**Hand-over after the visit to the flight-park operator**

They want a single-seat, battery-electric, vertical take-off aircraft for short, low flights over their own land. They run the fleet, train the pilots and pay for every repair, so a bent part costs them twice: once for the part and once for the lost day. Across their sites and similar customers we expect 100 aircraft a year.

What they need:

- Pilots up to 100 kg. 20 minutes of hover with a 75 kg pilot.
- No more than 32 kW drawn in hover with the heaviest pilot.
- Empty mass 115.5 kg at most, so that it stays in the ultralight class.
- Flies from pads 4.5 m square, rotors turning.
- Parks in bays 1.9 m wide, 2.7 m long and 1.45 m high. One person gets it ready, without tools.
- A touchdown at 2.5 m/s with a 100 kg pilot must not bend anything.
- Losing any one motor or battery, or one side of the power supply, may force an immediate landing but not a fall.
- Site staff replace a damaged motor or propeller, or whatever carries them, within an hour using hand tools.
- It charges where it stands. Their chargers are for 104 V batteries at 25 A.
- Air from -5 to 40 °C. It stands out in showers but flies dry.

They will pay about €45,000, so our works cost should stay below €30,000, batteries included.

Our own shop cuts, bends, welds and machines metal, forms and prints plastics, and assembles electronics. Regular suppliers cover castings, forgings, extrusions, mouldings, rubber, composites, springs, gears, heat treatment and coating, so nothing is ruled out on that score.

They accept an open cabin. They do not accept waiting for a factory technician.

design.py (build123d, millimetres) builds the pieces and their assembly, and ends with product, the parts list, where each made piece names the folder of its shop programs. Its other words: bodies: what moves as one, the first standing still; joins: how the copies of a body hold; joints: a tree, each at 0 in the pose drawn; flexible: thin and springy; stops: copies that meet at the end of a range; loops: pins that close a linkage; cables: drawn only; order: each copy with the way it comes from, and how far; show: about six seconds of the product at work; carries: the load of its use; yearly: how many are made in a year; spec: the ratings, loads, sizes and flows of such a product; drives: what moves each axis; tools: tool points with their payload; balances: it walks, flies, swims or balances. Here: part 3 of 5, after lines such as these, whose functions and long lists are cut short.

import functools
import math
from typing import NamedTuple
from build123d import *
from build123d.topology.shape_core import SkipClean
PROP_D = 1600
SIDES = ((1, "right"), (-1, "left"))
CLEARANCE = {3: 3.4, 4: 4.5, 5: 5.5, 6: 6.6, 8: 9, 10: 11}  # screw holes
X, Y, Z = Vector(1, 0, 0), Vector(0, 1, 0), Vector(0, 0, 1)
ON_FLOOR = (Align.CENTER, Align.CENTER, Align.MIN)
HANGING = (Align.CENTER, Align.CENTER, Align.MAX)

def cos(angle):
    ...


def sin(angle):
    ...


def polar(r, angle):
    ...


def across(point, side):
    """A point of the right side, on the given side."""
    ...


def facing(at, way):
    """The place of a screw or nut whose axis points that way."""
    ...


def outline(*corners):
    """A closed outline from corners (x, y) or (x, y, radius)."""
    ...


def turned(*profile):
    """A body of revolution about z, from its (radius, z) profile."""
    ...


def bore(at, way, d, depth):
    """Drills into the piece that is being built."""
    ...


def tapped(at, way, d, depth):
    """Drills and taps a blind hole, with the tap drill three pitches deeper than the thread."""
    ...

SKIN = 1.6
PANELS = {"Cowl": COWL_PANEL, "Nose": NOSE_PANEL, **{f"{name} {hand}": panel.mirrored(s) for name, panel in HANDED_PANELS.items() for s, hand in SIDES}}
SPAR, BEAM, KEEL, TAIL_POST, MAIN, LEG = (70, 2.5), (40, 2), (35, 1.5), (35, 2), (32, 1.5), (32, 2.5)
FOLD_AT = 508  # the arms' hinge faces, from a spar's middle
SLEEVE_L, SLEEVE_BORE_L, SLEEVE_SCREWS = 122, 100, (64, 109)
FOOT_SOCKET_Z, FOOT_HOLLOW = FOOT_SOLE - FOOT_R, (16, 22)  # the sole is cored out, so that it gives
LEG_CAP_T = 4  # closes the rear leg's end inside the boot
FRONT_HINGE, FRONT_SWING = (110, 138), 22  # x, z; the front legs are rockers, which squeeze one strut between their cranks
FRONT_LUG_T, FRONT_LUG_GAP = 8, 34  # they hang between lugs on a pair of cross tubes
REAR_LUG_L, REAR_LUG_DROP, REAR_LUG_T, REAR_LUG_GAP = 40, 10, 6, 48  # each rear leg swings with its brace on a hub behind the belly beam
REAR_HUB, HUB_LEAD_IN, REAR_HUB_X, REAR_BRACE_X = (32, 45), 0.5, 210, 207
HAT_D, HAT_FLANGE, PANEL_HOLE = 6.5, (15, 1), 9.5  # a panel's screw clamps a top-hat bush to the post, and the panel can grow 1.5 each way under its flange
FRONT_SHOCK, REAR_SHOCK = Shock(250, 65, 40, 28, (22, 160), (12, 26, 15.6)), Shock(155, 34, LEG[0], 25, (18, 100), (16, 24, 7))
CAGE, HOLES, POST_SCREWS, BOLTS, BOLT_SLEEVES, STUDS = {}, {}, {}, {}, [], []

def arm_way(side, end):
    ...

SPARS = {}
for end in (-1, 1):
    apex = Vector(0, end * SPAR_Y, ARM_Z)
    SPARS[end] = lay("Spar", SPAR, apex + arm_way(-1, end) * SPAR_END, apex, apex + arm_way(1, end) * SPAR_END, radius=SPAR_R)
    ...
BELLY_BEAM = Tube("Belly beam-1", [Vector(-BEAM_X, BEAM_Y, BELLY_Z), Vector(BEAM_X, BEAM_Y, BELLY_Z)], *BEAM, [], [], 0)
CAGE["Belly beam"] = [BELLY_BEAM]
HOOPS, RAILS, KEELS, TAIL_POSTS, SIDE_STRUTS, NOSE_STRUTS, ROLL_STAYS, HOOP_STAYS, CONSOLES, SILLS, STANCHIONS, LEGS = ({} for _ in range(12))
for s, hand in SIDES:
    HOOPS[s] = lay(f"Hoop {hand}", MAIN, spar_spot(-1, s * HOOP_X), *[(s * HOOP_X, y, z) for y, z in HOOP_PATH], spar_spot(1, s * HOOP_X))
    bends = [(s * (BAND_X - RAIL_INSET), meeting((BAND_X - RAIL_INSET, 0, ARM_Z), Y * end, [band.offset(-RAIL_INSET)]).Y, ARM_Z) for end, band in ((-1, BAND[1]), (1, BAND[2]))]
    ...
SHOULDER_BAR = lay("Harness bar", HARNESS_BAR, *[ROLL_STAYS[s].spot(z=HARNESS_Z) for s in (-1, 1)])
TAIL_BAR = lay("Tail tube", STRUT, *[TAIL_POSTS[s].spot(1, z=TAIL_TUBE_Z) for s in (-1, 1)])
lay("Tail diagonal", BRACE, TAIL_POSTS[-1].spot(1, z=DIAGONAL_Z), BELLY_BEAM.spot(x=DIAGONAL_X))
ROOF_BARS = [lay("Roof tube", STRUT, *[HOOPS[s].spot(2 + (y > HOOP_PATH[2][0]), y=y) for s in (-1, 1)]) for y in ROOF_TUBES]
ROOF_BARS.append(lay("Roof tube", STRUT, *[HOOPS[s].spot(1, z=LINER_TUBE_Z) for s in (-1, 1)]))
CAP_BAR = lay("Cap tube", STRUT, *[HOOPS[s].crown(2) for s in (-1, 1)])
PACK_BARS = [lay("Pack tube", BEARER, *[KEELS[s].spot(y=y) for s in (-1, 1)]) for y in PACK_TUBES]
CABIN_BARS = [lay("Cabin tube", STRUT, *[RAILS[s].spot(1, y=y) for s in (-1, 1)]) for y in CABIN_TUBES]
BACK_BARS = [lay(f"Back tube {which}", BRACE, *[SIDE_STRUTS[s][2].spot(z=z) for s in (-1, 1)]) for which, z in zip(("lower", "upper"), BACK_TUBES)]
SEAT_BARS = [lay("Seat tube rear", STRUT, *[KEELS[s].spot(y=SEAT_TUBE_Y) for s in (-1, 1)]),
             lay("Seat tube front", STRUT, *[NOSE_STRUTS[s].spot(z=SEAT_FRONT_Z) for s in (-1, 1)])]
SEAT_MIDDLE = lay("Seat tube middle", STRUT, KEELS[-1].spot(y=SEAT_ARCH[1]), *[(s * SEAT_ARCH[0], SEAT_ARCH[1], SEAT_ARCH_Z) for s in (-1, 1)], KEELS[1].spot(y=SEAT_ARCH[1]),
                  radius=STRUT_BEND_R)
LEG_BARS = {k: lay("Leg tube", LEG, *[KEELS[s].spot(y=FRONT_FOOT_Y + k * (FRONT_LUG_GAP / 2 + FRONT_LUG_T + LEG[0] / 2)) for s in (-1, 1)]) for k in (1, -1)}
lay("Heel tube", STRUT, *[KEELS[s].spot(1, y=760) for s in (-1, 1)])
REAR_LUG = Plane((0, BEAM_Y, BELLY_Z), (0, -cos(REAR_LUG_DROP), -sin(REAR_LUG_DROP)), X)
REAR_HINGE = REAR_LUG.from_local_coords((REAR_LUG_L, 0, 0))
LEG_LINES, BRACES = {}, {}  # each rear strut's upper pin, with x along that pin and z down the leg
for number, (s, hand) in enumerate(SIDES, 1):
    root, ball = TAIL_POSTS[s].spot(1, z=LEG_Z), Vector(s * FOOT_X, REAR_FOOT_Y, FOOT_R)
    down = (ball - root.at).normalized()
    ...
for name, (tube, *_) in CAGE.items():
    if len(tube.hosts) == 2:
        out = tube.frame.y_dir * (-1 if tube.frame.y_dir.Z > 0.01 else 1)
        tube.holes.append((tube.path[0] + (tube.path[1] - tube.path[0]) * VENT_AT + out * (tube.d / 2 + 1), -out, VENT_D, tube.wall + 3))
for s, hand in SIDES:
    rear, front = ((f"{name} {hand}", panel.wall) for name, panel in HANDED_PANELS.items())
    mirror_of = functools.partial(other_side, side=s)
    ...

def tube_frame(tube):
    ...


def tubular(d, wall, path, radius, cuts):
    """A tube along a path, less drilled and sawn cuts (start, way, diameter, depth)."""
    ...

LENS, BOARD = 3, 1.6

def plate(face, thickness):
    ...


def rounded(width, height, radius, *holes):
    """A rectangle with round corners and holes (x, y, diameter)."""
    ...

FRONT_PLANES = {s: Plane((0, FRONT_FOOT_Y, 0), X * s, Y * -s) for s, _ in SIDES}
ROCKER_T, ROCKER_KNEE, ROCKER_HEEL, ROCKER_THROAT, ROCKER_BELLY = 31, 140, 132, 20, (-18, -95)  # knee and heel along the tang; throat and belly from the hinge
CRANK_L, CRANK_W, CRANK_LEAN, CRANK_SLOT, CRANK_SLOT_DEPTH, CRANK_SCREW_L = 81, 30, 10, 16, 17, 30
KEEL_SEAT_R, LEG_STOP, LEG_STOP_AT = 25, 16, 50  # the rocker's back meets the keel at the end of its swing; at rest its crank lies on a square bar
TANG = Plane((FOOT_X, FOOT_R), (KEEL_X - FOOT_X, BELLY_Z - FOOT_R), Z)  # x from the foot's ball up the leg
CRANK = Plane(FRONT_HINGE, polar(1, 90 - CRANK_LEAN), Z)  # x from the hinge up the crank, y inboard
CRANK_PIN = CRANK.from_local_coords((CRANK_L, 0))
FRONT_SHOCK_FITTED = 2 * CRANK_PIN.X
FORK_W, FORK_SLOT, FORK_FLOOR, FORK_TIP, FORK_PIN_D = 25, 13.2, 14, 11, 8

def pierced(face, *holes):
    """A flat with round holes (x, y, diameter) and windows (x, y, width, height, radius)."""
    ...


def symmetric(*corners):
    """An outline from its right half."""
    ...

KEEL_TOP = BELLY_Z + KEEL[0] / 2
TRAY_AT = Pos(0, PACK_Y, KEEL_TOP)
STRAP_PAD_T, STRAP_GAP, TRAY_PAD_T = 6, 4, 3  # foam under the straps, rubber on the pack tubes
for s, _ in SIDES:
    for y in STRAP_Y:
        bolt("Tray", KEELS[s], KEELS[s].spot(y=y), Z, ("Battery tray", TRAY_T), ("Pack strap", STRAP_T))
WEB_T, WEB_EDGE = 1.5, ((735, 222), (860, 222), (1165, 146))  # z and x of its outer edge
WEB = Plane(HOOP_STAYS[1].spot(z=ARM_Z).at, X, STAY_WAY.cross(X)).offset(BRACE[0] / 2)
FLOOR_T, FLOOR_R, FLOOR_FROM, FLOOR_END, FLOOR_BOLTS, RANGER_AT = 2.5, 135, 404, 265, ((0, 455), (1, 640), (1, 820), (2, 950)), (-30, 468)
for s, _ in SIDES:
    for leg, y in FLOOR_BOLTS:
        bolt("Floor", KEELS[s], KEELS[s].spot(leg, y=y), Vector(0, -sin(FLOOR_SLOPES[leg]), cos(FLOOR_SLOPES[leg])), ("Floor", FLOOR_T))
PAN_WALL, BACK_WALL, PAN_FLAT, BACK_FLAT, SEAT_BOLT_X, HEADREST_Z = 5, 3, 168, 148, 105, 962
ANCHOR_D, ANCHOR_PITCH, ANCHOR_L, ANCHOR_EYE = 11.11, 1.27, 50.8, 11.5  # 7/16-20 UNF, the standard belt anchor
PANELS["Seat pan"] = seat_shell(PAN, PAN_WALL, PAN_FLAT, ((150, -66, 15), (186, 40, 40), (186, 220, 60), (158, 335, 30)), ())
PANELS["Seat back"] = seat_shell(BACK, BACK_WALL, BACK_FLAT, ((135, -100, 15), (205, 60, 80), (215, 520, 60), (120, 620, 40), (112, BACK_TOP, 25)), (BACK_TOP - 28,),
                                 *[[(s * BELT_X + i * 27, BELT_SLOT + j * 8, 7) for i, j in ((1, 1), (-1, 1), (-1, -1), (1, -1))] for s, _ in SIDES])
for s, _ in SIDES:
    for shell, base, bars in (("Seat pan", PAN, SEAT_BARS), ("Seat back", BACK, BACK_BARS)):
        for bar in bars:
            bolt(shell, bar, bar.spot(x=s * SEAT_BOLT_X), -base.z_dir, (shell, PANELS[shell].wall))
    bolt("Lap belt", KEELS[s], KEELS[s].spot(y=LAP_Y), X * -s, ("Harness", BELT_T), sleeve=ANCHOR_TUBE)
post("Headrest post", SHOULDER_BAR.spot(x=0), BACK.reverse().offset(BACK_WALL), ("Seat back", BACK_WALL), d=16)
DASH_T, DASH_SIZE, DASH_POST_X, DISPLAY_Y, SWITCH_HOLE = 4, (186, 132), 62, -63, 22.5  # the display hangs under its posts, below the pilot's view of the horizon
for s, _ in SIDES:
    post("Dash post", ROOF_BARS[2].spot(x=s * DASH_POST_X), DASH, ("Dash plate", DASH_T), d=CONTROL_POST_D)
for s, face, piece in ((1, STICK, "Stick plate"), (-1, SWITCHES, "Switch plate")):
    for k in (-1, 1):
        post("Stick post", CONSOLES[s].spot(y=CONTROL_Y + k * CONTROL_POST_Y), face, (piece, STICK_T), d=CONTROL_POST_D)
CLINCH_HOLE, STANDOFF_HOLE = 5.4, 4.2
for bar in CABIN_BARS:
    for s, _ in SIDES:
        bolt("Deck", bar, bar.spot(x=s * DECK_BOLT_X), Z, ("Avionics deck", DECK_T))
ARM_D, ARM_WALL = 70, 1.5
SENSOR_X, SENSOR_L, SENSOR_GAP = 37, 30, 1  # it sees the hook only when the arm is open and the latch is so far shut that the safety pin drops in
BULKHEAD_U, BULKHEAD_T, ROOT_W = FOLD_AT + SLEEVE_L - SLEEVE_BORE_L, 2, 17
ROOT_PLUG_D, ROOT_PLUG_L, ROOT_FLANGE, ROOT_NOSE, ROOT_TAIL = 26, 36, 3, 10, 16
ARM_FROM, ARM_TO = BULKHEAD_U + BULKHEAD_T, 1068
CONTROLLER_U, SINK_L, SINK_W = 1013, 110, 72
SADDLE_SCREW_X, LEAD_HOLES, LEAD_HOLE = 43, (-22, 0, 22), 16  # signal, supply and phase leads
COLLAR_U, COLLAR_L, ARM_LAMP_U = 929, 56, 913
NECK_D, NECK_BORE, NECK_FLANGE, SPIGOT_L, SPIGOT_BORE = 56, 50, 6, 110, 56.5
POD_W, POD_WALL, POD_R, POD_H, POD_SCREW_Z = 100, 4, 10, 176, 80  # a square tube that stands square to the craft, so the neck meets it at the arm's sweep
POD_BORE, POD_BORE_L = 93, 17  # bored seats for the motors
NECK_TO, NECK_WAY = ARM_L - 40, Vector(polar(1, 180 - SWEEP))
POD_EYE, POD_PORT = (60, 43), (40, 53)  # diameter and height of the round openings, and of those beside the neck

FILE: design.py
CONTROLLER_WAYS = [(CONTROLLER_U + x, LEAD_HOLE) for x in LEAD_HOLES]
SADDLE_SCREWS_U = [CONTROLLER_U + k * SADDLE_SCREW_X for k in (-1, 1)]
ARM_HOLES = [*[(FOLD_AT + x, CLEARANCE[6]) for x in SLEEVE_SCREWS], (FOLD_AT + SENSOR_X, CLEARANCE[8]), (ARM_LAMP_U, 8), *CONTROLLER_WAYS, *[(x, CLEARANCE[5]) for x in SADDLE_SCREWS_U]]


def make_arm_tube():
    return tubular(ARM_D, ARM_WALL, [X * ARM_FROM, X * ARM_TO], 0, [((x, -ARM_D / 2 - 1, 0), Y, d, ARM_D + 2) for x, d in ARM_HOLES])


def bulkhead_flat():
    with BuildSketch() as disc:
        Circle(ARM_D / 2)
        with GridLocations(0, 2 * ROOT_W, 1, 2):
            Circle(SWITCH_HOLE / 2, mode=Mode.SUBTRACT)
    return disc.face()


def make_root_bulkhead():
    return plate(bulkhead_flat(), BULKHEAD_T)


def make_root_socket():
    r, top = ROOT_PLUG_D / 2, ROOT_FLANGE + ROOT_NOSE
    return turned((0, -ROOT_TAIL), (10, -ROOT_TAIL), (10, -12), (11, -12), (11, 0), (r, 0), (r, ROOT_FLANGE), (11, ROOT_FLANGE), (11, top), (0, top))


def make_root_plug():
    """Its tail grips the corrugated sleeve."""
    r = ROOT_PLUG_D / 2
    return turned((0, ROOT_NOSE), (11, ROOT_NOSE), (11, 0), (r, 0), (r, ROOT_PLUG_L - 10), (11, ROOT_PLUG_L - 8), (11, ROOT_PLUG_L), (0, ROOT_PLUG_L))


SPIGOT_R = ARM_D / 2 - ARM_WALL - 0.25  # leaves a bond line in the raw tube
NECK_OUTSIDE = ((SPIGOT_R - 1, ARM_TO - SPIGOT_L), (SPIGOT_R, ARM_TO - SPIGOT_L + 1), (SPIGOT_R, ARM_TO), (ARM_D / 2, ARM_TO), (ARM_D / 2, ARM_TO + NECK_FLANGE - 2),
                (NECK_D / 2 - 0.05, ARM_TO + NECK_FLANGE + 2), (NECK_D / 2 - 0.05, NECK_TO - 0.8), (NECK_D / 2 - 0.85, NECK_TO))
NECK_INSIDE = ((NECK_BORE / 2, NECK_TO), (NECK_BORE / 2, ARM_TO + 2), (SPIGOT_BORE / 2, ARM_TO - 4), (SPIGOT_BORE / 2, ARM_TO - SPIGOT_L))


def make_neck():
    with BuildPart() as neck:
        with BuildSketch():
            add(outline(*[(x, r) for r, x in NECK_OUTSIDE + NECK_INSIDE]))
        revolve(axis=Axis.X)
        for x, d in CONTROLLER_WAYS + [(x, 5) for x in SADDLE_SCREWS_U]:
            bore((x, -ARM_D / 2, 0), Y, d, ARM_D)
    return neck.part


NECK_PLUG_T, NECK_PLUG_U, NECK_PLUG_HOLES = 6, NECK_TO - 8, (4.6, 2.8)  # closes the arm and grips the leads
NECK_SLIT = 0.5  # each lead is pushed in sideways through a slit, which closes as the plug is pressed home
PHASE_LANES, LAMP_LANE = ((0, 14), (-12, 8), (12, 8)), (18, 0)  # y, z of the upper motor's leads, and of the upper lamp's


def neck_plug_flat():
    with BuildSketch() as plug:
        Circle(NECK_BORE / 2 + 0.5)
        for y, z, d in ((k * y, k * z, d) for lanes, d in zip((PHASE_LANES, [LAMP_LANE]), NECK_PLUG_HOLES) for y, z in lanes for k in (-1, 1)):
            with Locations(Pos(y, z) * Rot(0, 0, math.degrees(math.atan2(z, y)))):
                Circle(d / 2, mode=Mode.SUBTRACT)
                Rectangle(NECK_BORE / 2, NECK_SLIT, align=(Align.MIN, Align.CENTER), mode=Mode.SUBTRACT)
    return plug.face()


def make_neck_plug():
    return plate(neck_plug_flat(), NECK_PLUG_T)


POD_SIDES = (0, 90, 180, 270)
# Pod lamp: a holder on the outer wall carries a board and a tinted cup behind each tier of openings.
CUP_D, CUP_H, CUP_WALL, CUP_R, CUP_DRAFT, CUP_Z = 58, 49, 1.5, 6, 1.5, 20
HOLDER_T, HOLDER_WEB, HOLDER_SCREW_Z = 1.5, (30, 8), 7
POD_BOARD_Z = CUP_Z + HOLDER_T


def pod_openings(angle):
    d, z = POD_PORT if angle == 180 else POD_EYE
    return [(k * z, d) for k in (-1, 1)]


def pod_screws(angle):
    return [(k * z, CLEARANCE[size]) for size, z in ((6, POD_SCREW_Z), (3, HOLDER_SCREW_Z))[:1 + (angle == 0)] for k in (-1, 1)]


def make_pod_cage():
    with BuildPart() as cage:
        with BuildSketch():
            RectangleRounded(POD_W, POD_W, POD_R)
            RectangleRounded(POD_W - 2 * POD_WALL, POD_W - 2 * POD_WALL, POD_R - POD_WALL, mode=Mode.SUBTRACT)
        extrude(amount=POD_H / 2, both=True)
        for k in (-1, 1):
            bore(Z * k * POD_H / 2, Z * -k, POD_BORE, POD_BORE_L)
        for angle in POD_SIDES:
            for z, d in pod_openings(angle) + pod_screws(angle):
                bore((*polar(POD_W / 2, angle), z), polar(-1, angle), d, POD_WALL + 1)
        bore((0, 0, 0), NECK_WAY, NECK_D, POD_W)
    return cage.part


def make_pod_lamp_holder():
    wall, seat = POD_W / 2 - POD_WALL, CUP_D / 2 - CUP_WALL - 0.2
    with BuildPart() as holder:
        add(turned((3, CUP_Z - HOLDER_T), (CUP_D / 2, CUP_Z - HOLDER_T), (CUP_D / 2, CUP_Z), (seat, CUP_Z), (seat, POD_BOARD_Z), (3, POD_BOARD_Z)))
        mirror(about=Plane.XY)
        with Locations((wall, 0)):
            Box(*HOLDER_WEB, 2 * CUP_Z - HOLDER_T, align=(Align.MAX, Align.CENTER, Align.CENTER))
        for k in (-1, 1):
            bore((wall, 0, k * HOLDER_SCREW_Z), -X, 2.3, 11)
    return holder.part


def cup_body(inset):
    r, top = CUP_D / 2 - inset, CUP_H - inset
    return turned((0, 0), (r, 0), (r - top * math.tan(math.radians(CUP_DRAFT)), top, CUP_R - inset), (0, top))


def make_pod_lens():
    with BuildPart() as cup:
        add(cup_body(0))
        add(cup_body(CUP_WALL), mode=Mode.SUBTRACT)
    return cup.part


# Lamp collar: two equal moulded halves, each with a lamp; z from the arm's axis out through the lamp.
COLLAR_SIDE, COLLAR_WALL, COLLAR_FILLET, COLLAR_DRAFT, COLLAR_W = 52, 2.5, 1.3, 1.5, (77, 65)  # its width at the split and at the lamp
COLLAR_EAR, COLLAR_SCREW_Y = (24, 93, 3), 42.7
ARM_LENS, ARM_BOARD, ARM_BOARD_Z, LAMP_OFFSET = (17, 61), (14, 52), 46, ARM_LAMP_U - COLLAR_U


def collar_body(inset):
    top, run = COLLAR_SIDE - inset, math.tan(math.radians(COLLAR_DRAFT))
    with BuildPart() as body:
        for z, width in zip((0, top), COLLAR_W):
            with BuildSketch(Plane.XY.offset(z)):
                RectangleRounded(COLLAR_L - 2 * inset - 2 * run * z, width - 2 * inset, 4 - inset)
        loft(ruled=True)
    return body.part


def collar_hollow():
    """The room inside, round the lamp's well and the spigot that clocks the half in the arm and guards the lead."""
    floor = ARM_BOARD_Z - COLLAR_WALL
    with BuildPart() as room:
        add(collar_body(COLLAR_WALL))
        fillet(room.edges().group_by(Axis.Z)[-1], COLLAR_FILLET)
        with BuildSketch(Plane.YZ.offset(-COLLAR_L)):
            Circle(ARM_D / 2 + 0.25)
        extrude(amount=2 * COLLAR_L)
        with BuildSketch(Plane.XZ):
            add(outline((-COLLAR_L, floor), (LAMP_OFFSET + 10, floor, 2), (LAMP_OFFSET + 11.5, COLLAR_SIDE), (-COLLAR_L, COLLAR_SIDE)))
        extrude(amount=ARM_D, both=True, mode=Mode.SUBTRACT)
        fillet(room.edges().filter_by(lambda edge: all(abs((edge @ t).Z - floor) < 1e-3 for t in (0, 1)) and edge.center().X < LAMP_OFFSET + 7), COLLAR_FILLET)
        with Locations((LAMP_OFFSET, 0, floor)):
            Cone(3.8, 4.1, floor - ARM_D / 2 + 2 * ARM_WALL, align=HANGING, mode=Mode.SUBTRACT)
        fillet(room.edges().filter_by(GeomType.CIRCLE).sort_by_distance((LAMP_OFFSET, 0, floor))[0], COLLAR_FILLET)
    return room.part


def make_lamp_collar():
    with BuildPart() as half:
        add(collar_body(0))
        with BuildSketch():
            RectangleRounded(*COLLAR_EAR[:2], 4)
        extrude(amount=COLLAR_EAR[2])
        fillet([half.edges().sort_by_distance((0, k * COLLAR_W[0] / 2, COLLAR_EAR[2]))[0] for k in (-1, 1)], 1)
        add(collar_hollow(), mode=Mode.SUBTRACT)
        for size, floor in (((ARM_LENS[0] + 0.4, ARM_LENS[1] + 0.4), COLLAR_SIDE - LENS), ((ARM_BOARD[0] + 1, ARM_LENS[1] - 0.6), ARM_BOARD_Z)):
            with BuildSketch(Plane.XY.offset(floor)), Locations((LAMP_OFFSET, 0)):
                RectangleRounded(*size, 3)
            extrude(amount=10, taper=-1, mode=Mode.SUBTRACT)
        fillet(half.edges().filter_by_position(Axis.Z, ARM_BOARD_Z - 0.01, ARM_BOARD_Z + 0.01).filter_by(lambda edge: edge.bounding_box().size.Z < 0.01), 0.5)
        with Locations((LAMP_OFFSET, 0, ARM_BOARD_Z)):
            Cone(2.5, 2.2, 15, align=HANGING, mode=Mode.SUBTRACT)
        for k in (-1, 1):
            bore((0, k * COLLAR_SCREW_Y, 0), Z, CLEARANCE[3], 10)
    return half.part


def arm_lens_flat():
    return rounded(*ARM_LENS, 3)


def make_arm_lens():
    return plate(arm_lens_flat(), LENS)


def arm_board_flat():
    return rounded(*ARM_BOARD, 3)


def make_arm_lamp_board():
    return plate(arm_board_flat(), BOARD)


# ---------------------------------------------------------------- motor controller: z from the pocket's floor toward the arm
SINK_POCKET, SINK_BASE, SINK_WALL, FIN, FIN_PITCH, FINS, FIN_H = 22, 7, 3, 2, 7, 13, 10
SINK_SCREWS = [(i * 49, j * 30) for i in (-1, 1) for j in (-1, 1)]
GASKET, GASKET_STOP, SADDLE_T = 1.5, (7, 1.2), 6  # the screws draw four stops onto the saddle
SADDLE_Z = SINK_POCKET + GASKET_STOP[1]
ARM_AXIS_Z = SADDLE_Z + SADDLE_T + 0.5 + ARM_D / 2
# Four screws clamp the driver board, spacers, the power board and its thermal pad to the sink; their blind threads lie over fins
THERMAL_PAD_T, BOARD_SPACER, BOARD_THREAD = 0.5, (3.2, 6, 8), 4.8
POWER_TOP, POWER_ENDS = THERMAL_PAD_T + BOARD, (51, 20)
DRIVER_Z = POWER_TOP + BOARD_SPACER[2]
DRIVER_SIZE, DRIVER_WINDOW, DRIVER_HOLES = (80, 62), (10, 0, 42, 20, 3), [(i * 5 * FIN_PITCH, j * 25) for i in (-1, 1) for j in (-1, 1)]
STACKER_AT, STACKER_PINS, PIN_PITCH = (10, 13.5), 15, 2.54  # the row of gate and sense pins between the boards
# The five leads are soldered to the power board and drawn in through the grommets; their crimped far ends latch into the root socket and the phase plugs
SUPPLY_PADS, PHASE_PADS, TERMINAL_Z = ((6, 4), (-6, 4)), [(9 + 22 * k, -14) for k in (1, 0, -1)], 20
SUPPLY_ENDS = [(LEAD_HOLES[1], k * 3.6) for k in (1, -1)]
PHASE_ENDS = [(LEAD_HOLES[2] + polar(3.6, a)[0], polar(3.6, a)[1]) for a in (30, 270, 150)]


def sink_pocket():
    x, y, r = SINK_L / 2 - SINK_WALL, SINK_W / 2 - SINK_WALL, 4.5
    quarter = [(x - 10, y, r), (x - 10, y - 10, 4), (x, y - 10, r)]
    return symmetric(*[(a, -b, c) for a, b, c in quarter], *reversed(quarter))


def make_heat_sink():
    with BuildPart() as sink:
        with BuildSketch(Plane.XY.offset(-SINK_BASE)):
            RectangleRounded(SINK_L, SINK_W, 5)
        extrude(amount=SINK_BASE + SINK_POCKET)
        extrude(sink_pocket(), SINK_POCKET, mode=Mode.SUBTRACT)
        with Locations((0, 0, -SINK_BASE)):
            with GridLocations(FIN_PITCH, 0, FINS, 1):
                Box(FIN, SINK_W, FIN_H, align=HANGING)
        for x, y in SINK_SCREWS:
            with Locations((x, y, SINK_POCKET)):
                Cylinder(GASKET_STOP[0] / 2, GASKET_STOP[1], align=ON_FLOOR)
            bore((x, y, SADDLE_Z), -Z, CLEARANCE[4], SADDLE_Z + SINK_BASE)
        for hole in DRIVER_HOLES:
            tapped(hole, -Z, 3, BOARD_THREAD)
    return sink.part


def gasket_flat():
    with BuildSketch() as gasket:
        add(rounded(SINK_L, SINK_W, 5, *[(x, y, GASKET_STOP[0] + 0.6) for x, y in SINK_SCREWS]))
        add(sink_pocket(), mode=Mode.SUBTRACT)
    return gasket.face()


def make_gasket():
    return plate(gasket_flat(), GASKET)


CRADLE = 30  # how far round the arm the saddle reaches, each way
CRADLE_TIP = (ARM_D / 2 * sin(CRADLE) + cos(CRADLE), ARM_AXIS_Z - ARM_D / 2 * cos(CRADLE) + sin(CRADLE))
SADDLE_HALF = ((SINK_W / 2, SADDLE_Z, 0.6), (SINK_W / 2, SADDLE_Z + SADDLE_T, 0.6), (CRADLE_TIP[0] + 5, SADDLE_Z + SADDLE_T, 2), (CRADLE_TIP[0] + 2.5, CRADLE_TIP[1], 0.6), (*CRADLE_TIP, 0.6))
SADDLE_CORNERS = (*SADDLE_HALF, (0, ARM_AXIS_Z - ARM_D / 2 / cos(CRADLE), ARM_D / 2), *[(-y, z, r) for y, z, r in reversed(SADDLE_HALF)])


def make_saddle():
    with BuildPart() as saddle:
        with BuildSketch(Plane.YZ):
            add(outline(*SADDLE_CORNERS))
        extrude(amount=SINK_L / 2, both=True)
        for x, y, d in [*[(x, 0, LEAD_HOLE) for x in LEAD_HOLES], *[(k * SADDLE_SCREW_X, 0, CLEARANCE[5]) for k in (-1, 1)], *[(x, y, 4) for x, y in SINK_SCREWS]]:
            bore((x, y, SADDLE_Z), Z, d, 20)
    return saddle.part


def power_board_flat():
    """Its ends reach past the driver board, and carry most of the link capacitors."""
    (x, y), (end, half) = (size / 2 for size in DRIVER_SIZE), POWER_ENDS
    quarter = [(x, y, 4), (x, half, 2), (end, half, 3)]
    return pierced(symmetric(*[(a, -b, r) for a, b, r in quarter], *reversed(quarter)), *[(*hole, 3.2) for hole in DRIVER_HOLES])


def make_power_board():
    return plate(power_board_flat(), BOARD)


def make_thermal_pad():
    return plate(power_board_flat(), THERMAL_PAD_T)


def make_board_stacker():
    with BuildPart() as row:
        Box(STACKER_PINS * PIN_PITCH, PIN_PITCH, BOARD_SPACER[2], align=ON_FLOOR)
    return row.part


def driver_board_flat():
    return pierced(rounded(*DRIVER_SIZE, 4, *[(*hole, 3.2) for hole in DRIVER_HOLES]), DRIVER_WINDOW)


def make_driver_board():
    return plate(driver_board_flat(), BOARD)


# ---------------------------------------------------------------- motor: z from the cage's end, outward
MOTOR_D, CAN_FROM, CAN_TO, BELL_TOP, BELL_ROOF = 149, 12, 49, 56, 47
BEARING = (25, 47, 12)  # 6005-2RS C3, whose play takes up both fits and the spacer's tolerance
BEARING_Z = (0, 32)
BASE_D, BASE_T, BASE_TUBE, BASE_TOP, BASE_VENT_R, BASE_VENT = 104, 6, 56, 44, 36.5, 10
SKIRT, SKIRT_BORE, SKIRT_LUG, VENT_ANGLES = 16, 78, 20, (45, -45, 135, -135)  # four lugs are left of the skirt
STATOR_D, STATOR_Z, STATOR_H, SLOTS, POLES, MAGNET_RING = 134, 13.5, 27, 36, 42, (135.4, 140.6, 145, 13, 28)
PROP_CIRCLE, PROP_PILOT = 60, 20  # propeller mount: six M6 on a 60 circle, 20 pilot
BELL_VENTS, BELL_VENT = 9, (46, 68, 7)  # inner and outer radius, spoke width
BELL_EYES, BELL_EYE, BELL_EYE_Z, BELL_EYE_L = 18, 4, 43.5, 14  # a row of cooling holes round the can's outer end
SHAFT_HEAD, SPACER_D, RETAINER_T, RETAINER_SCREW = (35, 3), 31, 6, 10  # the screw's 28 kN keep the bell shut on its seat against 200 N m
RETAINER_RIM = (18, 4)  # bore and height of the rim round the screw's head, which keeps the retainer from dishing
BELL_BORE = BEARING[0] - 0.02
SKIRT_R = POD_BORE / 2 - 0.1
STATOR_PIN, STATOR_PIN_Z, STATOR_PIN_R = (4, 8), STATOR_Z + 2.5, BASE_TUBE / 2 - 5  # clocks the stator and backs its bond
STATOR_PIN_WAY, STATOR_PIN_HOLE = Vector(polar(1, 30)), STATOR_PIN[0] - 0.02
BASE_OUTSIDE = ((SKIRT_R - 1, -SKIRT), (SKIRT_R, 1 - SKIRT), (SKIRT_R, 0), (BASE_D / 2, 0), (BASE_D / 2, BASE_T - 1), (BASE_D / 2 - 1, BASE_T), (BASE_TUBE / 2 + 2, BASE_T),
                (BASE_TUBE / 2 + 2, STATOR_Z), (BASE_TUBE / 2 - 0.02, STATOR_Z), (BASE_TUBE / 2 - 0.02, BASE_TOP - 1), (BASE_TUBE / 2 - 1, BASE_TOP))
HOUSING_R = (BEARING[1] - 0.02) / 2  # N7, with a retaining compound for 180 C that holds the rings when the base is hot
BASE_INSIDE = ((HOUSING_R + 0.5, BASE_TOP), (HOUSING_R, BASE_TOP - 0.5), (HOUSING_R, BEARING_Z[1]), (21, BEARING_Z[1]), (21, BEARING[2]), (HOUSING_R, BEARING[2]),
               (HOUSING_R, 0.5), (HOUSING_R + 0.5, 0), (SKIRT_BORE / 2, 0), (SKIRT_BORE / 2, -SKIRT))
BELL_OUTSIDE = ((MOTOR_D / 2 - 0.5, CAN_FROM), (MOTOR_D / 2, CAN_FROM + 0.5), (MOTOR_D / 2, CAN_TO - 2), (MOTOR_D / 2 - 2, CAN_TO), (41, BELL_TOP - 3), (38, BELL_TOP))
BELL_HUB = ((SHAFT_HEAD[0] / 2 + 0.2, BELL_TOP), (SHAFT_HEAD[0] / 2 + 0.2, BELL_TOP - SHAFT_HEAD[1]), (BELL_BORE / 2, BELL_TOP - SHAFT_HEAD[1]))
BELL_INSIDE = ((BELL_BORE / 2, BELL_ROOF), (62, BELL_ROOF), (70.5, BELL_ROOF - 3), (70.5, sum(MAGNET_RING[3:])), (MAGNET_RING[2] / 2 + 0.025, sum(MAGNET_RING[3:])),
               (MAGNET_RING[2] / 2 + 0.025, CAN_FROM + 0.6), (MAGNET_RING[2] / 2 + 0.6, CAN_FROM))
JOURNAL_R = (BEARING[0] + 0.01) / 2  # k5
SHAFT_OUTSIDE = ((JOURNAL_R - 0.8, 0.5), (JOURNAL_R, 1.3), (JOURNAL_R, BELL_TOP - SHAFT_HEAD[1]), (SHAFT_HEAD[0] / 2, BELL_TOP - SHAFT_HEAD[1]), (SHAFT_HEAD[0] / 2, BELL_TOP - 0.2),
                 (PROP_PILOT / 2 - 0.02, BELL_TOP - 0.2), (PROP_PILOT / 2 - 0.02, BELL_TOP + 5.2), (PROP_PILOT / 2 - 0.8, BELL_TOP + 6))
SHAFT_HOLLOW, SHAFT_THREAD = (14, 32), 16


def make_motor_base():
    with BuildPart() as base:
        add(turned(*BASE_OUTSIDE, *BASE_INSIDE))
        with PolarLocations(0, 4), Locations((SKIRT_LUG / 2, SKIRT_LUG / 2)):
            Box(BASE_D, BASE_D, SKIRT, align=(Align.MIN, Align.MIN, Align.MAX), mode=Mode.SUBTRACT)
        for angle in VENT_ANGLES:
            bore(polar(BASE_VENT_R, angle), Z, BASE_VENT, BASE_T)
        for angle in POD_SIDES:
            bore((*polar(POD_W / 2, angle), POD_SCREW_Z - POD_H / 2), polar(-1, angle), 6, 14)
        bore(STATOR_PIN_WAY * STATOR_PIN_R + Z * STATOR_PIN_Z, STATOR_PIN_WAY, STATOR_PIN_HOLE, 6)
    return base.part


def stator_teeth():
    with BuildSketch() as teeth:
        with PolarLocations(59, SLOTS):
            Rectangle(14, 4.6)
    return teeth.sketch


def make_stator():
    """Laminations on a spoked carrier."""
    with BuildPart() as stator:
        with BuildSketch(Plane.XY.offset(STATOR_Z)):
            Circle(STATOR_D / 2)
            Circle(STATOR_D / 2 - 2, mode=Mode.SUBTRACT)
            with PolarLocations(STATOR_D / 2, SLOTS, 180 / SLOTS):
                Rectangle(6, 2.4, mode=Mode.SUBTRACT)
            Circle(53)
            Circle(46, mode=Mode.SUBTRACT)
            add(stator_teeth())
            with PolarLocations(38, 6, 30):
                Rectangle(20, 5)
            Circle(BASE_TUBE / 2 + 3.5)
            Circle(BASE_TUBE / 2, mode=Mode.SUBTRACT)
        extrude(amount=STATOR_H)
        with Locations(Pos(STATOR_PIN_WAY * BASE_TUBE / 2 + Z * STATOR_Z) * Rot(0, 0, 30)):
            Box(6.6, STATOR_PIN[0] + 0.1, 5, align=ON_FLOOR, mode=Mode.SUBTRACT)
    return stator.part


PHASE_ANGLES = VENT_ANGLES[:3]


def make_winding():
    """One coil on each tooth, and three terminals over the base's holes."""
    low = STATOR_Z - 4
    with BuildPart() as winding:
        with BuildSketch(Plane.XY.offset(low)):
            with PolarLocations(59, SLOTS):
                Rectangle(10.4, 8.8)
        extrude(amount=STATOR_H + 8)
        with BuildSketch(Plane.XY.offset(low)):
            Circle(56)
            Circle(52, mode=Mode.SUBTRACT)
            for angle in PHASE_ANGLES:
                with Locations(polar(BASE_VENT_R + 7, angle)):
                    Rectangle(21, 7, rotation=angle)
        extrude(amount=3)
        with BuildSketch(Plane.XY.offset(STATOR_Z)):
            add(stator_teeth())
        extrude(amount=STATOR_H, mode=Mode.SUBTRACT)
    return winding.part


PHASE_MOUTH, PHASE_PLUG_L, PHASE_PIN = -14, 20, (6, 12)  # from the top of the base's flange
PHASE_SOCKET_D = BASE_VENT + 0.2  # a nylon body, pressed into the drilled vent


def make_phase_socket():
    """Its tail is soldered to the winding's terminal."""
    r, (d, length), tail = PHASE_SOCKET_D / 2, PHASE_PIN, STATOR_Z - 4 - BASE_T
    return turned((0, tail), (2.5, tail), (2.5, 1), (r + 1.2, 1), (r + 1.2, 0), (r, 0), (r, PHASE_MOUTH), (d / 2, PHASE_MOUTH), (d / 2, PHASE_MOUTH + length), (0, PHASE_MOUTH + length))


def make_phase_plug():
    d, length = PHASE_PIN
    return turned((0, length - 0.5), (d / 2 - 1, length - 0.5), (d / 2, length - 1.5), (d / 2, 0), (5, 0), (5, 6 - PHASE_PLUG_L), (3.5, -PHASE_PLUG_L), (0, -PHASE_PLUG_L))


def make_magnet_ring():
    bore_d, yoke_d, outside, start, height = MAGNET_RING
    with BuildPart() as ring:
        with BuildSketch(Plane.XY.offset(start)):
            Circle(outside / 2)
            Circle(yoke_d / 2, mode=Mode.SUBTRACT)
            with PolarLocations(bore_d / 2 + 1.5, POLES):
                Rectangle(3, 8)
        extrude(amount=height)
    return ring.part


def bell_vent():
    inner, outer, spoke = BELL_VENT
    with BuildSketch() as vent:
        Circle(outer)
        Circle(inner, mode=Mode.SUBTRACT)
        apex = spoke / 2 / sin(180 / BELL_VENTS)
        add(outline((apex, 0), *[(apex + polar(100, k * 180 / BELL_VENTS)[0], polar(100, k * 180 / BELL_VENTS)[1]) for k in (-1, 1)]), mode=Mode.INTERSECT)
        fillet(vent.vertices(), 4.5)
    return vent.face()


def make_bell():
    with BuildPart() as bell:
        add(turned(*BELL_OUTSIDE, *BELL_HUB, *BELL_INSIDE))
        with BuildSketch(Plane.XY.offset(BELL_TOP)):
            with PolarLocations(0, BELL_VENTS):
                add(bell_vent())
            with PolarLocations(PROP_CIRCLE / 2, 6, 30):
                Circle(3)
        extrude(amount=-13, mode=Mode.SUBTRACT)
        for k in range(BELL_EYES):
            bore((*polar(MOTOR_D / 2, 360 * k / BELL_EYES), BELL_EYE_Z), polar(-1, 360 * k / BELL_EYES), BELL_EYE, BELL_EYE_L)
    return bell.part


def make_shaft():
    top, (d, depth) = SHAFT_OUTSIDE[-1][1], SHAFT_HOLLOW
    with BuildPart() as shaft:
        add(turned((0, 0.5), *SHAFT_OUTSIDE, (d / 2, top), (d / 2, top - depth), (0, top - depth - 0.3 * d)))
        tapped(Z * 0.5, Z, RETAINER_SCREW, SHAFT_THREAD)
    return shaft.part


def ring(bore_d, outside, length):
    return turned((bore_d / 2, 0), (outside / 2, 0), (outside / 2, length), (bore_d / 2, length))


SPACER_L, SHIM_L = BEARING_Z[1] - BEARING[2], BELL_ROOF - BEARING_Z[1] - BEARING[2]


def make_bearing_spacer():
    return ring(BEARING[0] + 0.1, SPACER_D, SPACER_L)


def make_bell_spacer():
    return ring(BEARING[0] + 0.1, SPACER_D, SHIM_L)


def make_retainer():
    hole, (d, height) = CLEARANCE[RETAINER_SCREW], RETAINER_RIM
    return turned((hole / 2, 0), (d / 2, 0), (d / 2, -height), (SPACER_D / 2, -height), (SPACER_D / 2, RETAINER_T), (hole / 2, RETAINER_T))


def make_inner_ring():
    return ring(BEARING[0], 32, BEARING[2])


def make_outer_ring():
    r, width = BEARING[1] / 2, BEARING[2]
    return turned((16.05, 0.3), (20.5, 0.3), (20.5, 0), (r, 0), (r, width), (20.5, width), (20.5, width - 0.3), (16.05, width - 0.3))


# ---------------------------------------------------------------- propeller: z as for the motor
BLADE_PIVOT, ROOT_R, ROOT_T, PIVOT_D, THRUST_WASHER = 44, 18, 16.4, 10, (35, 1.5)
HUB_T, HUB_R, HUB_FLANGE_T, HUB_POST_D, HUB_BORE, HUB_PLATE_T = 18, 37, 7, 40, 33, 9
HUB_ACCESS = 11  # the mounting screws pass through the plate and between the roots, so a balanced propeller goes on as one
# Each screw clamps its root between hub and plate with 4 kN, so that the faces carry the flap moment: the plate clears the post, and the shoulder the floor of its seat.
ROOT_STACK, ROOT_BUSH = ROOT_T + 2 * THRUST_WASHER[1], (14, 16)  # a bush is bonded into the carbon
HUB_POST_H, PIVOT_L, PIVOT_SINK = ROOT_STACK - 0.2, 35, 7.5  # the shoulder stands 6.6 deep in the hub
HUB_FACE = BELL_TOP + HUB_T
BLADE_Z = HUB_FACE + THRUST_WASHER[1] + ROOT_T / 2
BLADE_FOLD = 180 - math.degrees(math.asin((ROOT_R + HUB_POST_D / 2) / BLADE_PIVOT))  # the root stops on the hub's post
# radius, chord, thickness, pitch angle (22 inches a turn), lead of the chord's middle
BLADE = ((85, 36, ROOT_T, 0, 0), (115, 50, 15, 8, -3), (160, 92, 14, 18, -14), (220, 120, 13, 18, -20), (320, 118, 11, 15, -18),
         (450, 100, 8.5, 11, -13), (580, 80, 6.5, 9, -9), (700, 58, 4.5, 7.5, -9), (770, 38, 3, 6.5, -14), (PROP_D / 2, 14, 1.6, 6.5, -22))


def hub_plan(middle, end):
    """A round middle and two round ends, joined by their tangents."""
    lean = math.degrees(math.asin((middle - end) / BLADE_PIVOT))
    with BuildSketch() as plan:
        Circle(middle)
        for k in (-1, 1):
            with Locations((k * BLADE_PIVOT, 0)):
                Circle(end)
            add(outline(*[(k * (run + r * sin(lean)), j * r * cos(lean)) for j, run, r in ((1, 0, middle), (1, BLADE_PIVOT, end), (-1, BLADE_PIVOT, end), (-1, 0, middle))]))
    return plan.face()


def make_hub():
    with BuildPart() as hub:
        extrude(hub_plan(HUB_R, ROOT_R), HUB_FLANGE_T, dir=Z)
        extrude(hub_plan(HUB_POST_D / 2, ROOT_R), HUB_T, dir=Z)
        Cylinder(HUB_POST_D / 2, HUB_T + HUB_POST_H, align=ON_FLOOR)
        bore((0, 0, 0), Z, PROP_PILOT, HUB_FLANGE_T)
        bore((0, 0, HUB_FLANGE_T), Z, HUB_BORE, HUB_T + HUB_POST_H)
        with Locations((0, 0, HUB_T)):
            with PolarLocations(PROP_CIRCLE / 2, 6, 30):
                CounterBoreHole(CLEARANCE[6] / 2, HUB_ACCESS / 2, HUB_T - HUB_FLANGE_T, HUB_T)
            with GridLocations(2 * BLADE_PIVOT, 0, 2, 1):
                CounterBoreHole(4, PIVOT_D / 2, PIVOT_SINK, HUB_T)
    return hub.part


# The clamp plate is domed both ways: an arc from end to end, swung about an axis below it. The screws' heads sit in spot faces.
PLATE_R, DOME_H, DOME_ACROSS, DOME_ALONG, SPOT_FACE = 28, 17, 34, 180, 18  # half width, height, and the dome's two radii


def dome_radius(x, stock=0):
    return DOME_ACROSS - DOME_ALONG + math.sqrt((DOME_ALONG + stock) ** 2 - x**2)


def make_hub_plate():
    end = BLADE_PIVOT + ROOT_R + 2
    with BuildPart() as top:
        with BuildSketch(Plane.XY.offset(DOME_H - DOME_ACROSS)):
            with BuildLine():
                ThreePointArc(*[(x, dome_radius(x)) for x in (-end, 0, end)])
                Polyline((end, dome_radius(end)), (end, 0), (-end, 0), (-end, dome_radius(end)))
            make_face()
        revolve(axis=Axis((0, 0, DOME_H - DOME_ACROSS), X), revolution_arc=180)
        extrude(hub_plan(PLATE_R, ROOT_R), DOME_H + 1, dir=Z, mode=Mode.INTERSECT)
        bore((0, 0, 0), Z, PROP_PILOT, DOME_H + 1)
        for k in (-1, 1):
            bore((k * BLADE_PIVOT, 0, 0), Z, PIVOT_D, DOME_H)
            bore((k * BLADE_PIVOT, 0, HUB_PLATE_T), Z, SPOT_FACE, DOME_H)
        with PolarLocations(PROP_CIRCLE / 2, 6, 30):
            Cylinder(HUB_ACCESS / 2, DOME_H, align=ON_FLOOR, mode=Mode.SUBTRACT)
    return top.part


def make_root_bush():
    return ring(PIVOT_D + 0.02, *ROOT_BUSH)


def blade(hand):
    """A carbon blade about its pivot; hand 1 turns anticlockwise seen from above."""
    with BuildPart() as body:
        for k, (r, chord, thick, angle, lead) in enumerate(BLADE):
            blend = min(k / 2, 1)  # from the root's oval to a cambered foil
            foil = []
            for step in range(16):
                along, side = cos(22.5 * step), sin(22.5 * step)
                half = thick / 2 * side * (1 + 0.55 * blend * along)
                foil.append((hand * chord / 2 * along, half + 0.035 * blend * chord * (side**2 - 0.5)))
            with BuildSketch(Plane((r - BLADE_PIVOT, hand * lead, 0), Y, X).rotated((hand * angle, 0, 0))):
                with BuildLine():
                    Spline(*foil, periodic=True)
                make_face()
        loft()
        with BuildSketch(Plane.XY.offset(-ROOT_T / 2)):
            add(outline((-ROOT_R, -ROOT_R, ROOT_R - 0.01), (28, -ROOT_R, 20), (48, -ROOT_R + 5, 4), (48, ROOT_R - 5, 4), (28, ROOT_R, 20), (-ROOT_R, ROOT_R, ROOT_R - 0.01)))
            Circle(ROOT_BUSH[0] / 2 + 0.03, mode=Mode.SUBTRACT)
        extrude(amount=ROOT_T)
    return body.part


# ---------------------------------------------------------------- standard parts
def socket_head(d, length, head, height, key, round_top=False, shoulder=None):
    shank = [(0, -length), (d * 0.4, -length), (d / 2, d / 10 - length)]
    shank += [(d / 2, -shoulder[1]), (shoulder[0] / 2, -shoulder[1]), (shoulder[0] / 2, 0)] if shoulder else [(d / 2, 0)]
    top = [(head / 2, height * 0.2), (head * 0.4, height * 0.68), (key * 0.66, height)] if round_top else [(head / 2, height * 0.9), (head * 0.45, height)]
    with BuildPart() as screw:
        add(turned(*shank, (head / 2, 0), *top, (0, height)))
        with BuildSketch(Plane.XY.offset(height)):
            RegularPolygon(key / 2, 6, major_radius=False)
        extrude(amount=-height * 0.55, mode=Mode.SUBTRACT)
    return screw.part


def cap_screw(d, length):
    """ISO 4762"""
    head, key = {3: (5.5, 2.5), 4: (7, 3), 5: (8.5, 4), 6: (10, 5), 8: (13, 6), 10: (16, 8)}[d]
    return socket_head(d, length, head, d, key)


def button_screw(d, length):
    """ISO 7380"""
    head, key = {3: (5.7, 2), 4: (7.6, 2.5), 5: (9.5, 3), 6: (10.5, 4)}[d]
    return socket_head(d, length, head, 0.55 * d, key, round_top=True)


SHOULDER = {8: (6, 11, 13, 5.5, 4), 10: (8, 13, 16, 7, 5), 12: (10, 16, 18, 8, 6)}  # ISO 7379: thread, its length, head, its height, key


def shoulder_screw(d, length):
    size, threaded, head, height, key = SHOULDER[d]
    return socket_head(size, length + threaded, head, height, key, shoulder=(d - 0.03, length))


def tapping_screw(length):
    return turned((0, -length), (0.3, -length), (1.45, 2.3 - length), (1.45, 0), (2.75, 0), (2.75, 1.4), (1.8, 2.4), (0, 2.4))


def nut(d, flats, height, collar=0):
    with BuildPart() as body:
        with BuildSketch():
            RegularPolygon(flats / 2, 6, major_radius=False)
        extrude(amount=height)
        if collar:
            with Locations((0, 0, height)):
                Cone(flats * 0.47, flats * 0.4, collar, align=ON_FLOOR)
        bore((0, 0, 0), Z, d, height + collar)
    return body.part


def lock_nut(d):
    """ISO 10511"""
    return nut(d, *{3: (5.5, 2.4, 1.6), 4: (7, 3.2, 1.8), 5: (8, 4.7, 1.5), 6: (10, 5.2, 1.8), 8: (13, 6.8, 2.4), 10: (16, 8.4, 3)}[d])


def flange_nut():
    """DIN 6926 M5"""
    with BuildPart() as body:
        add(nut(5, 8, 5.4, 1.7))
        add(ring(5, 11.8, 1))
    return body.part


def make_anchor_bolt():
    with BuildPart() as body:
        with BuildSketch():
            RegularPolygon(15.9 / 2, 6, major_radius=False)
        extrude(amount=7.1)
        Cylinder(ANCHOR_D / 2, ANCHOR_L, align=HANGING)
    return body.part


def dowel(d, length):
    return turned((0, 0), (0.4 * d, 0), (d / 2, 0.1 * d), (d / 2, length - 0.1 * d), (0.4 * d, length), (0, length))


def clinch_nut():
    return turned((2, -0.9), (CLINCH_HOLE / 2, -0.9), (CLINCH_HOLE / 2, 0), (3.95, 0), (3.95, 2), (2, 2))


# ================================================================ where each copy goes, in the order of assembly
# Screws near ABS lock by a nylon patch. Other machine screws without a lock nut have thread locker, which is listed only for the retainer and blade screws
AIRFRAME = "airframe"
PLACES, BODIES, JOINS, ORDER, JOINTS, STOPS, LOOPS, DRIVES = {}, {AIRFRAME: []}, [], [], [], [], [], []


def numbers(vector):
    return [round(v, 4) + 0.0 for v in Vector(vector)]


def point_of(place, *point):
    return (place * Pos(*point)).position


def way_of(place, way):
    return point_of(place, *way) - place.position


def put(name, place, body=AIRFRAME):
    PLACES.setdefault(name, []).append(place)
    BODIES.setdefault(body, []).append(copy := f"{name}-{len(PLACES[name])}")
    return copy


def bring(steps, copies, *moves, turn=None):
    """A step of the order: the moves lead from the place outward, after a turn (place, angle) if it is swung in."""
    moves = [Vector(m) for m in moves]
    how = {"path": [numbers(m) for m in moves]} if len(moves) > 1 else {"from": numbers(moves[0].normalized()), "travel": round(moves[0].length)}
    if turn:
        how["turn"] = {"at": numbers(turn[0].position), "axis": numbers(way_of(turn[0], Z)), "angle": turn[1]}
    steps.append({"put": list(copies), **how})

def fit(steps, name, places, move=Z * 60, body=AIRFRAME, to=None, by=None):
    """Places copies, and brings each in against a move in its own frame; to and by name a join."""
    copies, ways = [put(name, place, body) for place in places], {}
    for copy, place in zip(copies, places):
        ways.setdefault(tuple(round(v, 2) for v in way_of(place, move)), []).append(copy)
        JOINS.extend([[copy, to, by]] if to else [])
    for way, some in ways.items():
        bring(steps, some, way)
    return copies if len(copies) > 1 else copies[0]


def group(steps, name, inner, *moves, turn=None):
    steps.append({"group": name, "steps": inner})
    bring(steps, [f"@{name}"], *moves, turn=turn)


def at(place, *points, flip=False):
    return [place * Pos(*p) * Rot(180 * flip, 0, 0) for p in points]


def hinge_joint(name, on, place, **more):
    JOINTS.append({"name": name, "type": "hinge", "on": on, "moves": name, "at": numbers(place.position), "axis": numbers(way_of(place, Z)), **more})


# ---------------------------------------------------------------- the cage, TIG welded in a jig
SWINGING = {tube.copy: f"rear {hand} leg" for s, hand in SIDES for tube in (LEGS[s], BRACES[s])}
for name, tubes in CAGE.items():
    for tube in tubes:
        put(name, tube_frame(tube).location, SWINGING.get(tube.copy, AIRFRAME))
        JOINS += [[tube.copy, host.copy, "weld"] for host in tube.hosts]


def names(*tubes):
    return [tube.copy for tube in tubes]


def weld_on(steps, *tubes):
    for tube in tubes:
        bring(steps, [tube.copy], (tube.path[1] - tube.path[0]).normalized() * 40)


sides = {s: [] for s, _ in SIDES}
for s, steps in sides.items():
    bring(steps, names(KEELS[s]), Z * 40)
    weld_on(steps, *SIDE_STRUTS[s], CONSOLES[s], NOSE_STRUTS[s])
    bring(steps, names(RAILS[s]), Vector(s * 8, 0, 50))
    weld_on(steps, ROLL_STAYS[s], *STANCHIONS[s])
    bring(steps, names(SILLS[s]), (ROLL_STAYS[s].path[1] - ROLL_STAYS[s].path[0]).normalized() * 40, Y * 60)
tail, hoops = [], []
ORDER += sides[-1]
bring(ORDER, names(*PACK_BARS, *LEG_BARS.values(), *CABIN_BARS, *BACK_BARS, *SEAT_BARS, SEAT_MIDDLE, SHOULDER_BAR, *CAGE["Heel tube"]), X * 60)
group(ORDER, "right side", sides[1], X * 200)
bring(tail, names(TAIL_POSTS[-1]), Z * 40)
weld_on(tail, *CAGE["Tail tube"], *CAGE["Tail diagonal"])
bring(tail, names(TAIL_POSTS[1]), Vector(60, 0, -15))
bring(tail, names(BELLY_BEAM), Vector(0, 20, -50))
group(ORDER, "tail frame", tail, Y * -200)
for end, spar in SPARS.items():
    bring(ORDER, names(spar), Vector(0, end * 80, 80))
bring(hoops, names(HOOPS[-1]), Z * 40)
bring(hoops, names(*ROOF_BARS, CAP_BAR), X * 60)
bring(hoops, names(HOOPS[1]), X * 60)
group(ORDER, "hoops", hoops, Z * 700)
for s, hand in SIDES:
    bring(ORDER, names(HOOP_STAYS[s]), arm_way(s, -1) * 60, Z * 40)
    fit(ORDER, "Post fork", [LEG_LINES[s].location], Z * 40, to=TAIL_POSTS[s].copy, by="weld")
    seats = [s * REAR_HUB_X + x for x in (REAR_LUG_GAP / 2, -REAR_LUG_GAP / 2 - REAR_LUG_T)]
    fit(ORDER, "Rear lug", at(REAR_LUG.location, *[(0, 0, x) for x in seats]), X * 40, to=BELLY_BEAM.copy, by="weld")
    front, bracket = FRONT_PLANES[s].location, []
    lug = fit(bracket, "Front lug", at(front, (*FRONT_HINGE, -FRONT_LUG_GAP / 2 - FRONT_LUG_T)), to=LEG_BARS[s].copy, by="weld")
    bar = fit(bracket, "Leg stop", at(front * CRANK.location, (LEG_STOP_AT, -(CRANK_W + LEG_STOP) / 2, -FRONT_LUG_GAP / 2)), to=lug, by="weld")  # not on the face that the crank meets
    JOINS.append([fit(bracket, "Front lug", at(front, (*FRONT_HINGE, FRONT_LUG_GAP / 2)), to=LEG_BARS[-s].copy, by="weld"), bar, "weld"])
    group(ORDER, f"front {hand} bracket", bracket, Z * -100)
weld_on(ORDER, *[tube for tubes in CAGE.values() for tube in tubes if not tube.wall])
for name, place, host in BOLT_SLEEVES:
    fit(ORDER, name, [place], Z * 45, to=host, by="weld")
for (s, _), plane in zip(SIDES, (WEB, Plane(across(WEB.origin, -1) + WEB.z_dir * WEB_T, -X, -WEB.z_dir))):
    bring(ORDER, [web := put("Hoop web", plane.location)], X * s * 250)
    JOINS.append([web, HOOP_STAYS[s].copy, "weld"])
fit(ORDER, "Beam plug", [facing(end, X * s) for end, s in zip(BELLY_BEAM.path, (-1, 1))], Z * 20, to=BELLY_BEAM.copy, by="press")
for end, spar in SPARS.items():
    fit(ORDER, "Spar grommet", [facing(spar.path[1] - Y * end * (SPAR[0] / 2 - 5), Y * -end)], Z * 30, to=spar.copy, by="press")


# ---------------------------------------------------------------- landing gear
# The hinges are greased. The struts go in empty, and are charged once their pins are in.
def pin_through(name, nut_name, middle, length, body=AIRFRAME):
    """A shoulder screw with its lock nut, through a fork or two lugs."""
    fit(ORDER, name, at(middle, (0, 0, length / 2)), Z * (length + 20), body)
    fit(ORDER, nut_name, at(middle, (0, 0, -length / 2), flip=True), Z * 20, body)


def bush_hinge(steps, middle, length, body, host):
    fit(steps, "Hinge bush", [middle * facing((0, 0, k * length / 2), Z * k) for k in (-1, 1)], Z * 20, body, to=host, by="press")


def plunger_joint(name, on, place, travel, copies):
    JOINTS.append({"name": name, "type": "slide", "on": on, "moves": name, "at": numbers(place.position), "axis": numbers(way_of(place, -Z)), "range": travel,
                   "holds_by": copies})  # it keeps no setting: the strut's own gas holds it out
    STOPS.extend({"joint": name, "at": end, "between": copies} for end in travel)


def rear_swing():
    """The angle at which a rear strut is shut."""
    top, eye = (LEG_LINES[1].from_local_coords((0, 0, z)) - REAR_HINGE for z in (0, REAR_SHOCK.length))
    a, b = (Vector(0, p.Y, p.Z) for p in (top, eye))
    shut = (REAR_SHOCK.length - REAR_SHOCK.stroke) ** 2 - (top.X - eye.X) ** 2
    return round(a.get_angle(b) - math.degrees(math.acos((a.length**2 + b.length**2 - shut) / (2 * a.length * b.length))), 2)


for number, (s, hand) in enumerate(SIDES, 1):
    leg, shock, plunger, steps = f"rear {hand} leg", f"rear {hand} shock", f"rear {hand} plunger", []
    line, tube, hinge = LEG_LINES[s].location, LEGS[s], facing(REAR_HINGE + X * s * REAR_HUB_X, X * s)
    eye, sole = line * Pos(0, 0, REAR_SHOCK.length), facing(tube.path[1], -LEG_LINES[s].z_dir) * Pos(0, 0, -LEG_CAP_T)
    bring(steps, names(tube), Z * 40)
    fit(steps, "Leg cap", [sole], Z * -30, leg, to=tube.copy, by="weld")
    fit(steps, "Leg fork", [eye * Rot(180, 0, 0)], Z * 30, leg, to=tube.copy, by="weld")
    bring(steps, names(BRACES[s]), (BRACES[s].path[0] - BRACES[s].path[1]).normalized() * 60)
    bring(steps, [hub := put("Rear hub", hinge * Pos(0, 0, -REAR_HUB[1] / 2), leg)], (BRACES[s].path[0] - BRACES[s].path[1]).normalized() * 40)
    bush_hinge(steps, hinge, REAR_HUB[1], leg, hub)
    fit(steps, "Foot", at(sole, (0, 0, -FOOT_SOCKET_Z)), Z * -140, leg, to=tube.copy, by="press")
    group(ORDER, leg, steps, Vector(0, -100, -40))
    pin_through("Hinge screw", "Lock nut M10", hinge, REAR_LUG_GAP + 2 * REAR_LUG_T)
    top_pin, foot_pin = (place * facing((0, 0, 0), X * math.copysign(1, s * LEG_LINES[s].x_dir.X)) for place in (line, eye))
    halves = [put("Rear shock body", line, shock), put("Rear shock plunger", line, plunger)]
    bring(ORDER, [*halves, put("Eye ball", top_pin), put("Eye ball", foot_pin, leg)], LEG_LINES[s].y_dir * math.copysign(80, LEG_LINES[s].y_dir.Z))
    for place, body in ((top_pin, AIRFRAME), (foot_pin, leg)):
        pin_through("Fork screw", "Lock nut M6", place, FORK_W, body)
    hinge_joint(leg, AIRFRAME, facing(hinge.position, -X), range=[0, rear_swing()], holds_by="load")
    JOINTS.append({"name": shock, "type": "ball", "on": AIRFRAME, "moves": shock, "at": numbers(line.position), "axis": numbers(way_of(line, Z))})
    plunger_joint(plunger, shock, line, [0, REAR_SHOCK.stroke], halves)
    STOPS += [{"joint": leg, "at": end, "between": halves} for end in (0, rear_swing())]
    LOOPS.append({"type": "ball", "between": [plunger, leg], "at": numbers(eye.position), "axis": numbers(way_of(foot_pin, Z))})

for number, (s, hand) in enumerate(SIDES, 1):
    leg, steps, front = f"front {hand} leg", [], FRONT_PLANES[s].location
    hinge, eye = (facing(point_of(front, *p), Y) for p in (FRONT_HINGE, CRANK_PIN))
    rocker = fit(steps, "Front leg", [front * TANG.location], body=leg)
    bush_hinge(steps, hinge, ROCKER_T, leg, rocker)
    fit(steps, "Foot", [front * TANG.location * Rot(0, 90, 0)], Z * -140, leg, to=rocker, by="press")
    group(ORDER, leg, steps, way_of(front * CRANK.location, X * -130))
    pin_through("Leg screw", "Lock nut M10", hinge, FRONT_LUG_GAP + 2 * FRONT_LUG_T)
    hinge_joint(leg, AIRFRAME, front * Pos(*FRONT_HINGE), range=[0, FRONT_SWING], after={f"front {dict(SIDES)[-s]} leg": 0}, holds_by="load")  # the strut holds the other leg on its stop
    STOPS += [{"joint": leg, "at": 0, "between": [rocker, f"Leg stop-{number}"]}, {"joint": leg, "at": FRONT_SWING, "between": [rocker, KEELS[s].copy]}]
    if s > 0:
        line, squeezed = Plane(eye.position, Y, -X).location, FRONT_SHOCK.length - FRONT_SHOCK_FITTED
        halves = [put("Front shock body", line, "front shock"), put("Front shock plunger", line * Pos(0, 0, -squeezed), "front plunger")]
        bring(ORDER, halves, X * -35, Vector(0, -40, 40), X * -600)
        hinge_joint("front shock", leg, eye)
        plunger_joint("front plunger", "front shock", line, [round(end - squeezed, 2) for end in (0, FRONT_SHOCK.stroke)], halves)
    else:
        LOOPS.append({"between": ["front plunger", leg], "at": numbers(eye.position), "axis": [0, 1, 0]})
    pin_through("Crank screw", "Lock nut M10", eye, ROCKER_T, leg)


def bolt_down(use, name, travel=60, *way_out, nut_name="Flange nut M5"):
    fit(ORDER, name, [head for head, _ in BOLTS[use]], Z * travel)
    for _, place in BOLTS[use]:
        bring(ORDER, [put(nut_name, place)], way_of(place, Z * 18), *way_out)


HATS = {"Panel bush": SKIN, "Seat bush": BACK_WALL}  # their lengths


def screw_on(panel, screw="Panel screw"):
    for place, thickness in POST_SCREWS[panel] * (panel in PANELS):
        fit(ORDER, min(HATS, key=lambda name: abs(HATS[name] - thickness)), [place], Z * 15)
    fit(ORDER, screw, [place * Pos(0, 0, HAT_FLANGE[1] * (panel in PANELS)) for place, _ in POST_SCREWS[panel]], Z * 25)


# ---------------------------------------------------------------- floor, packs and avionics
# The packs are charged in place; with the seat back and the straps off, they lift out through the cabin.
FLOOR_AT = Pos(0, 0, KEEL_TOP)
bring(ORDER, [put("Floor", FLOOR_AT)], X * 600)
bolt_down("Floor", "Bolt M5x45")
fit(ORDER, "Rangefinder", at(FLOOR_AT, RANGER_AT), Z * -60)
fit(ORDER, "Screw M3x8", at(FLOOR_AT, *[(RANGER_AT[0] + x, RANGER_AT[1], FLOOR_T) for x in (-16, 16)]))
for bar in PACK_BARS:
    fit(ORDER, "Tray pad", [Pos(0, bar.path[0].Y, KEEL_TOP - TRAY_PAD_T)], to=bar.copy, by="glue")
bring(ORDER, [put("Battery tray", TRAY_AT)], Z * 60, Y * 150, Z * 140, Y * 550, Z * 390, X * 900)
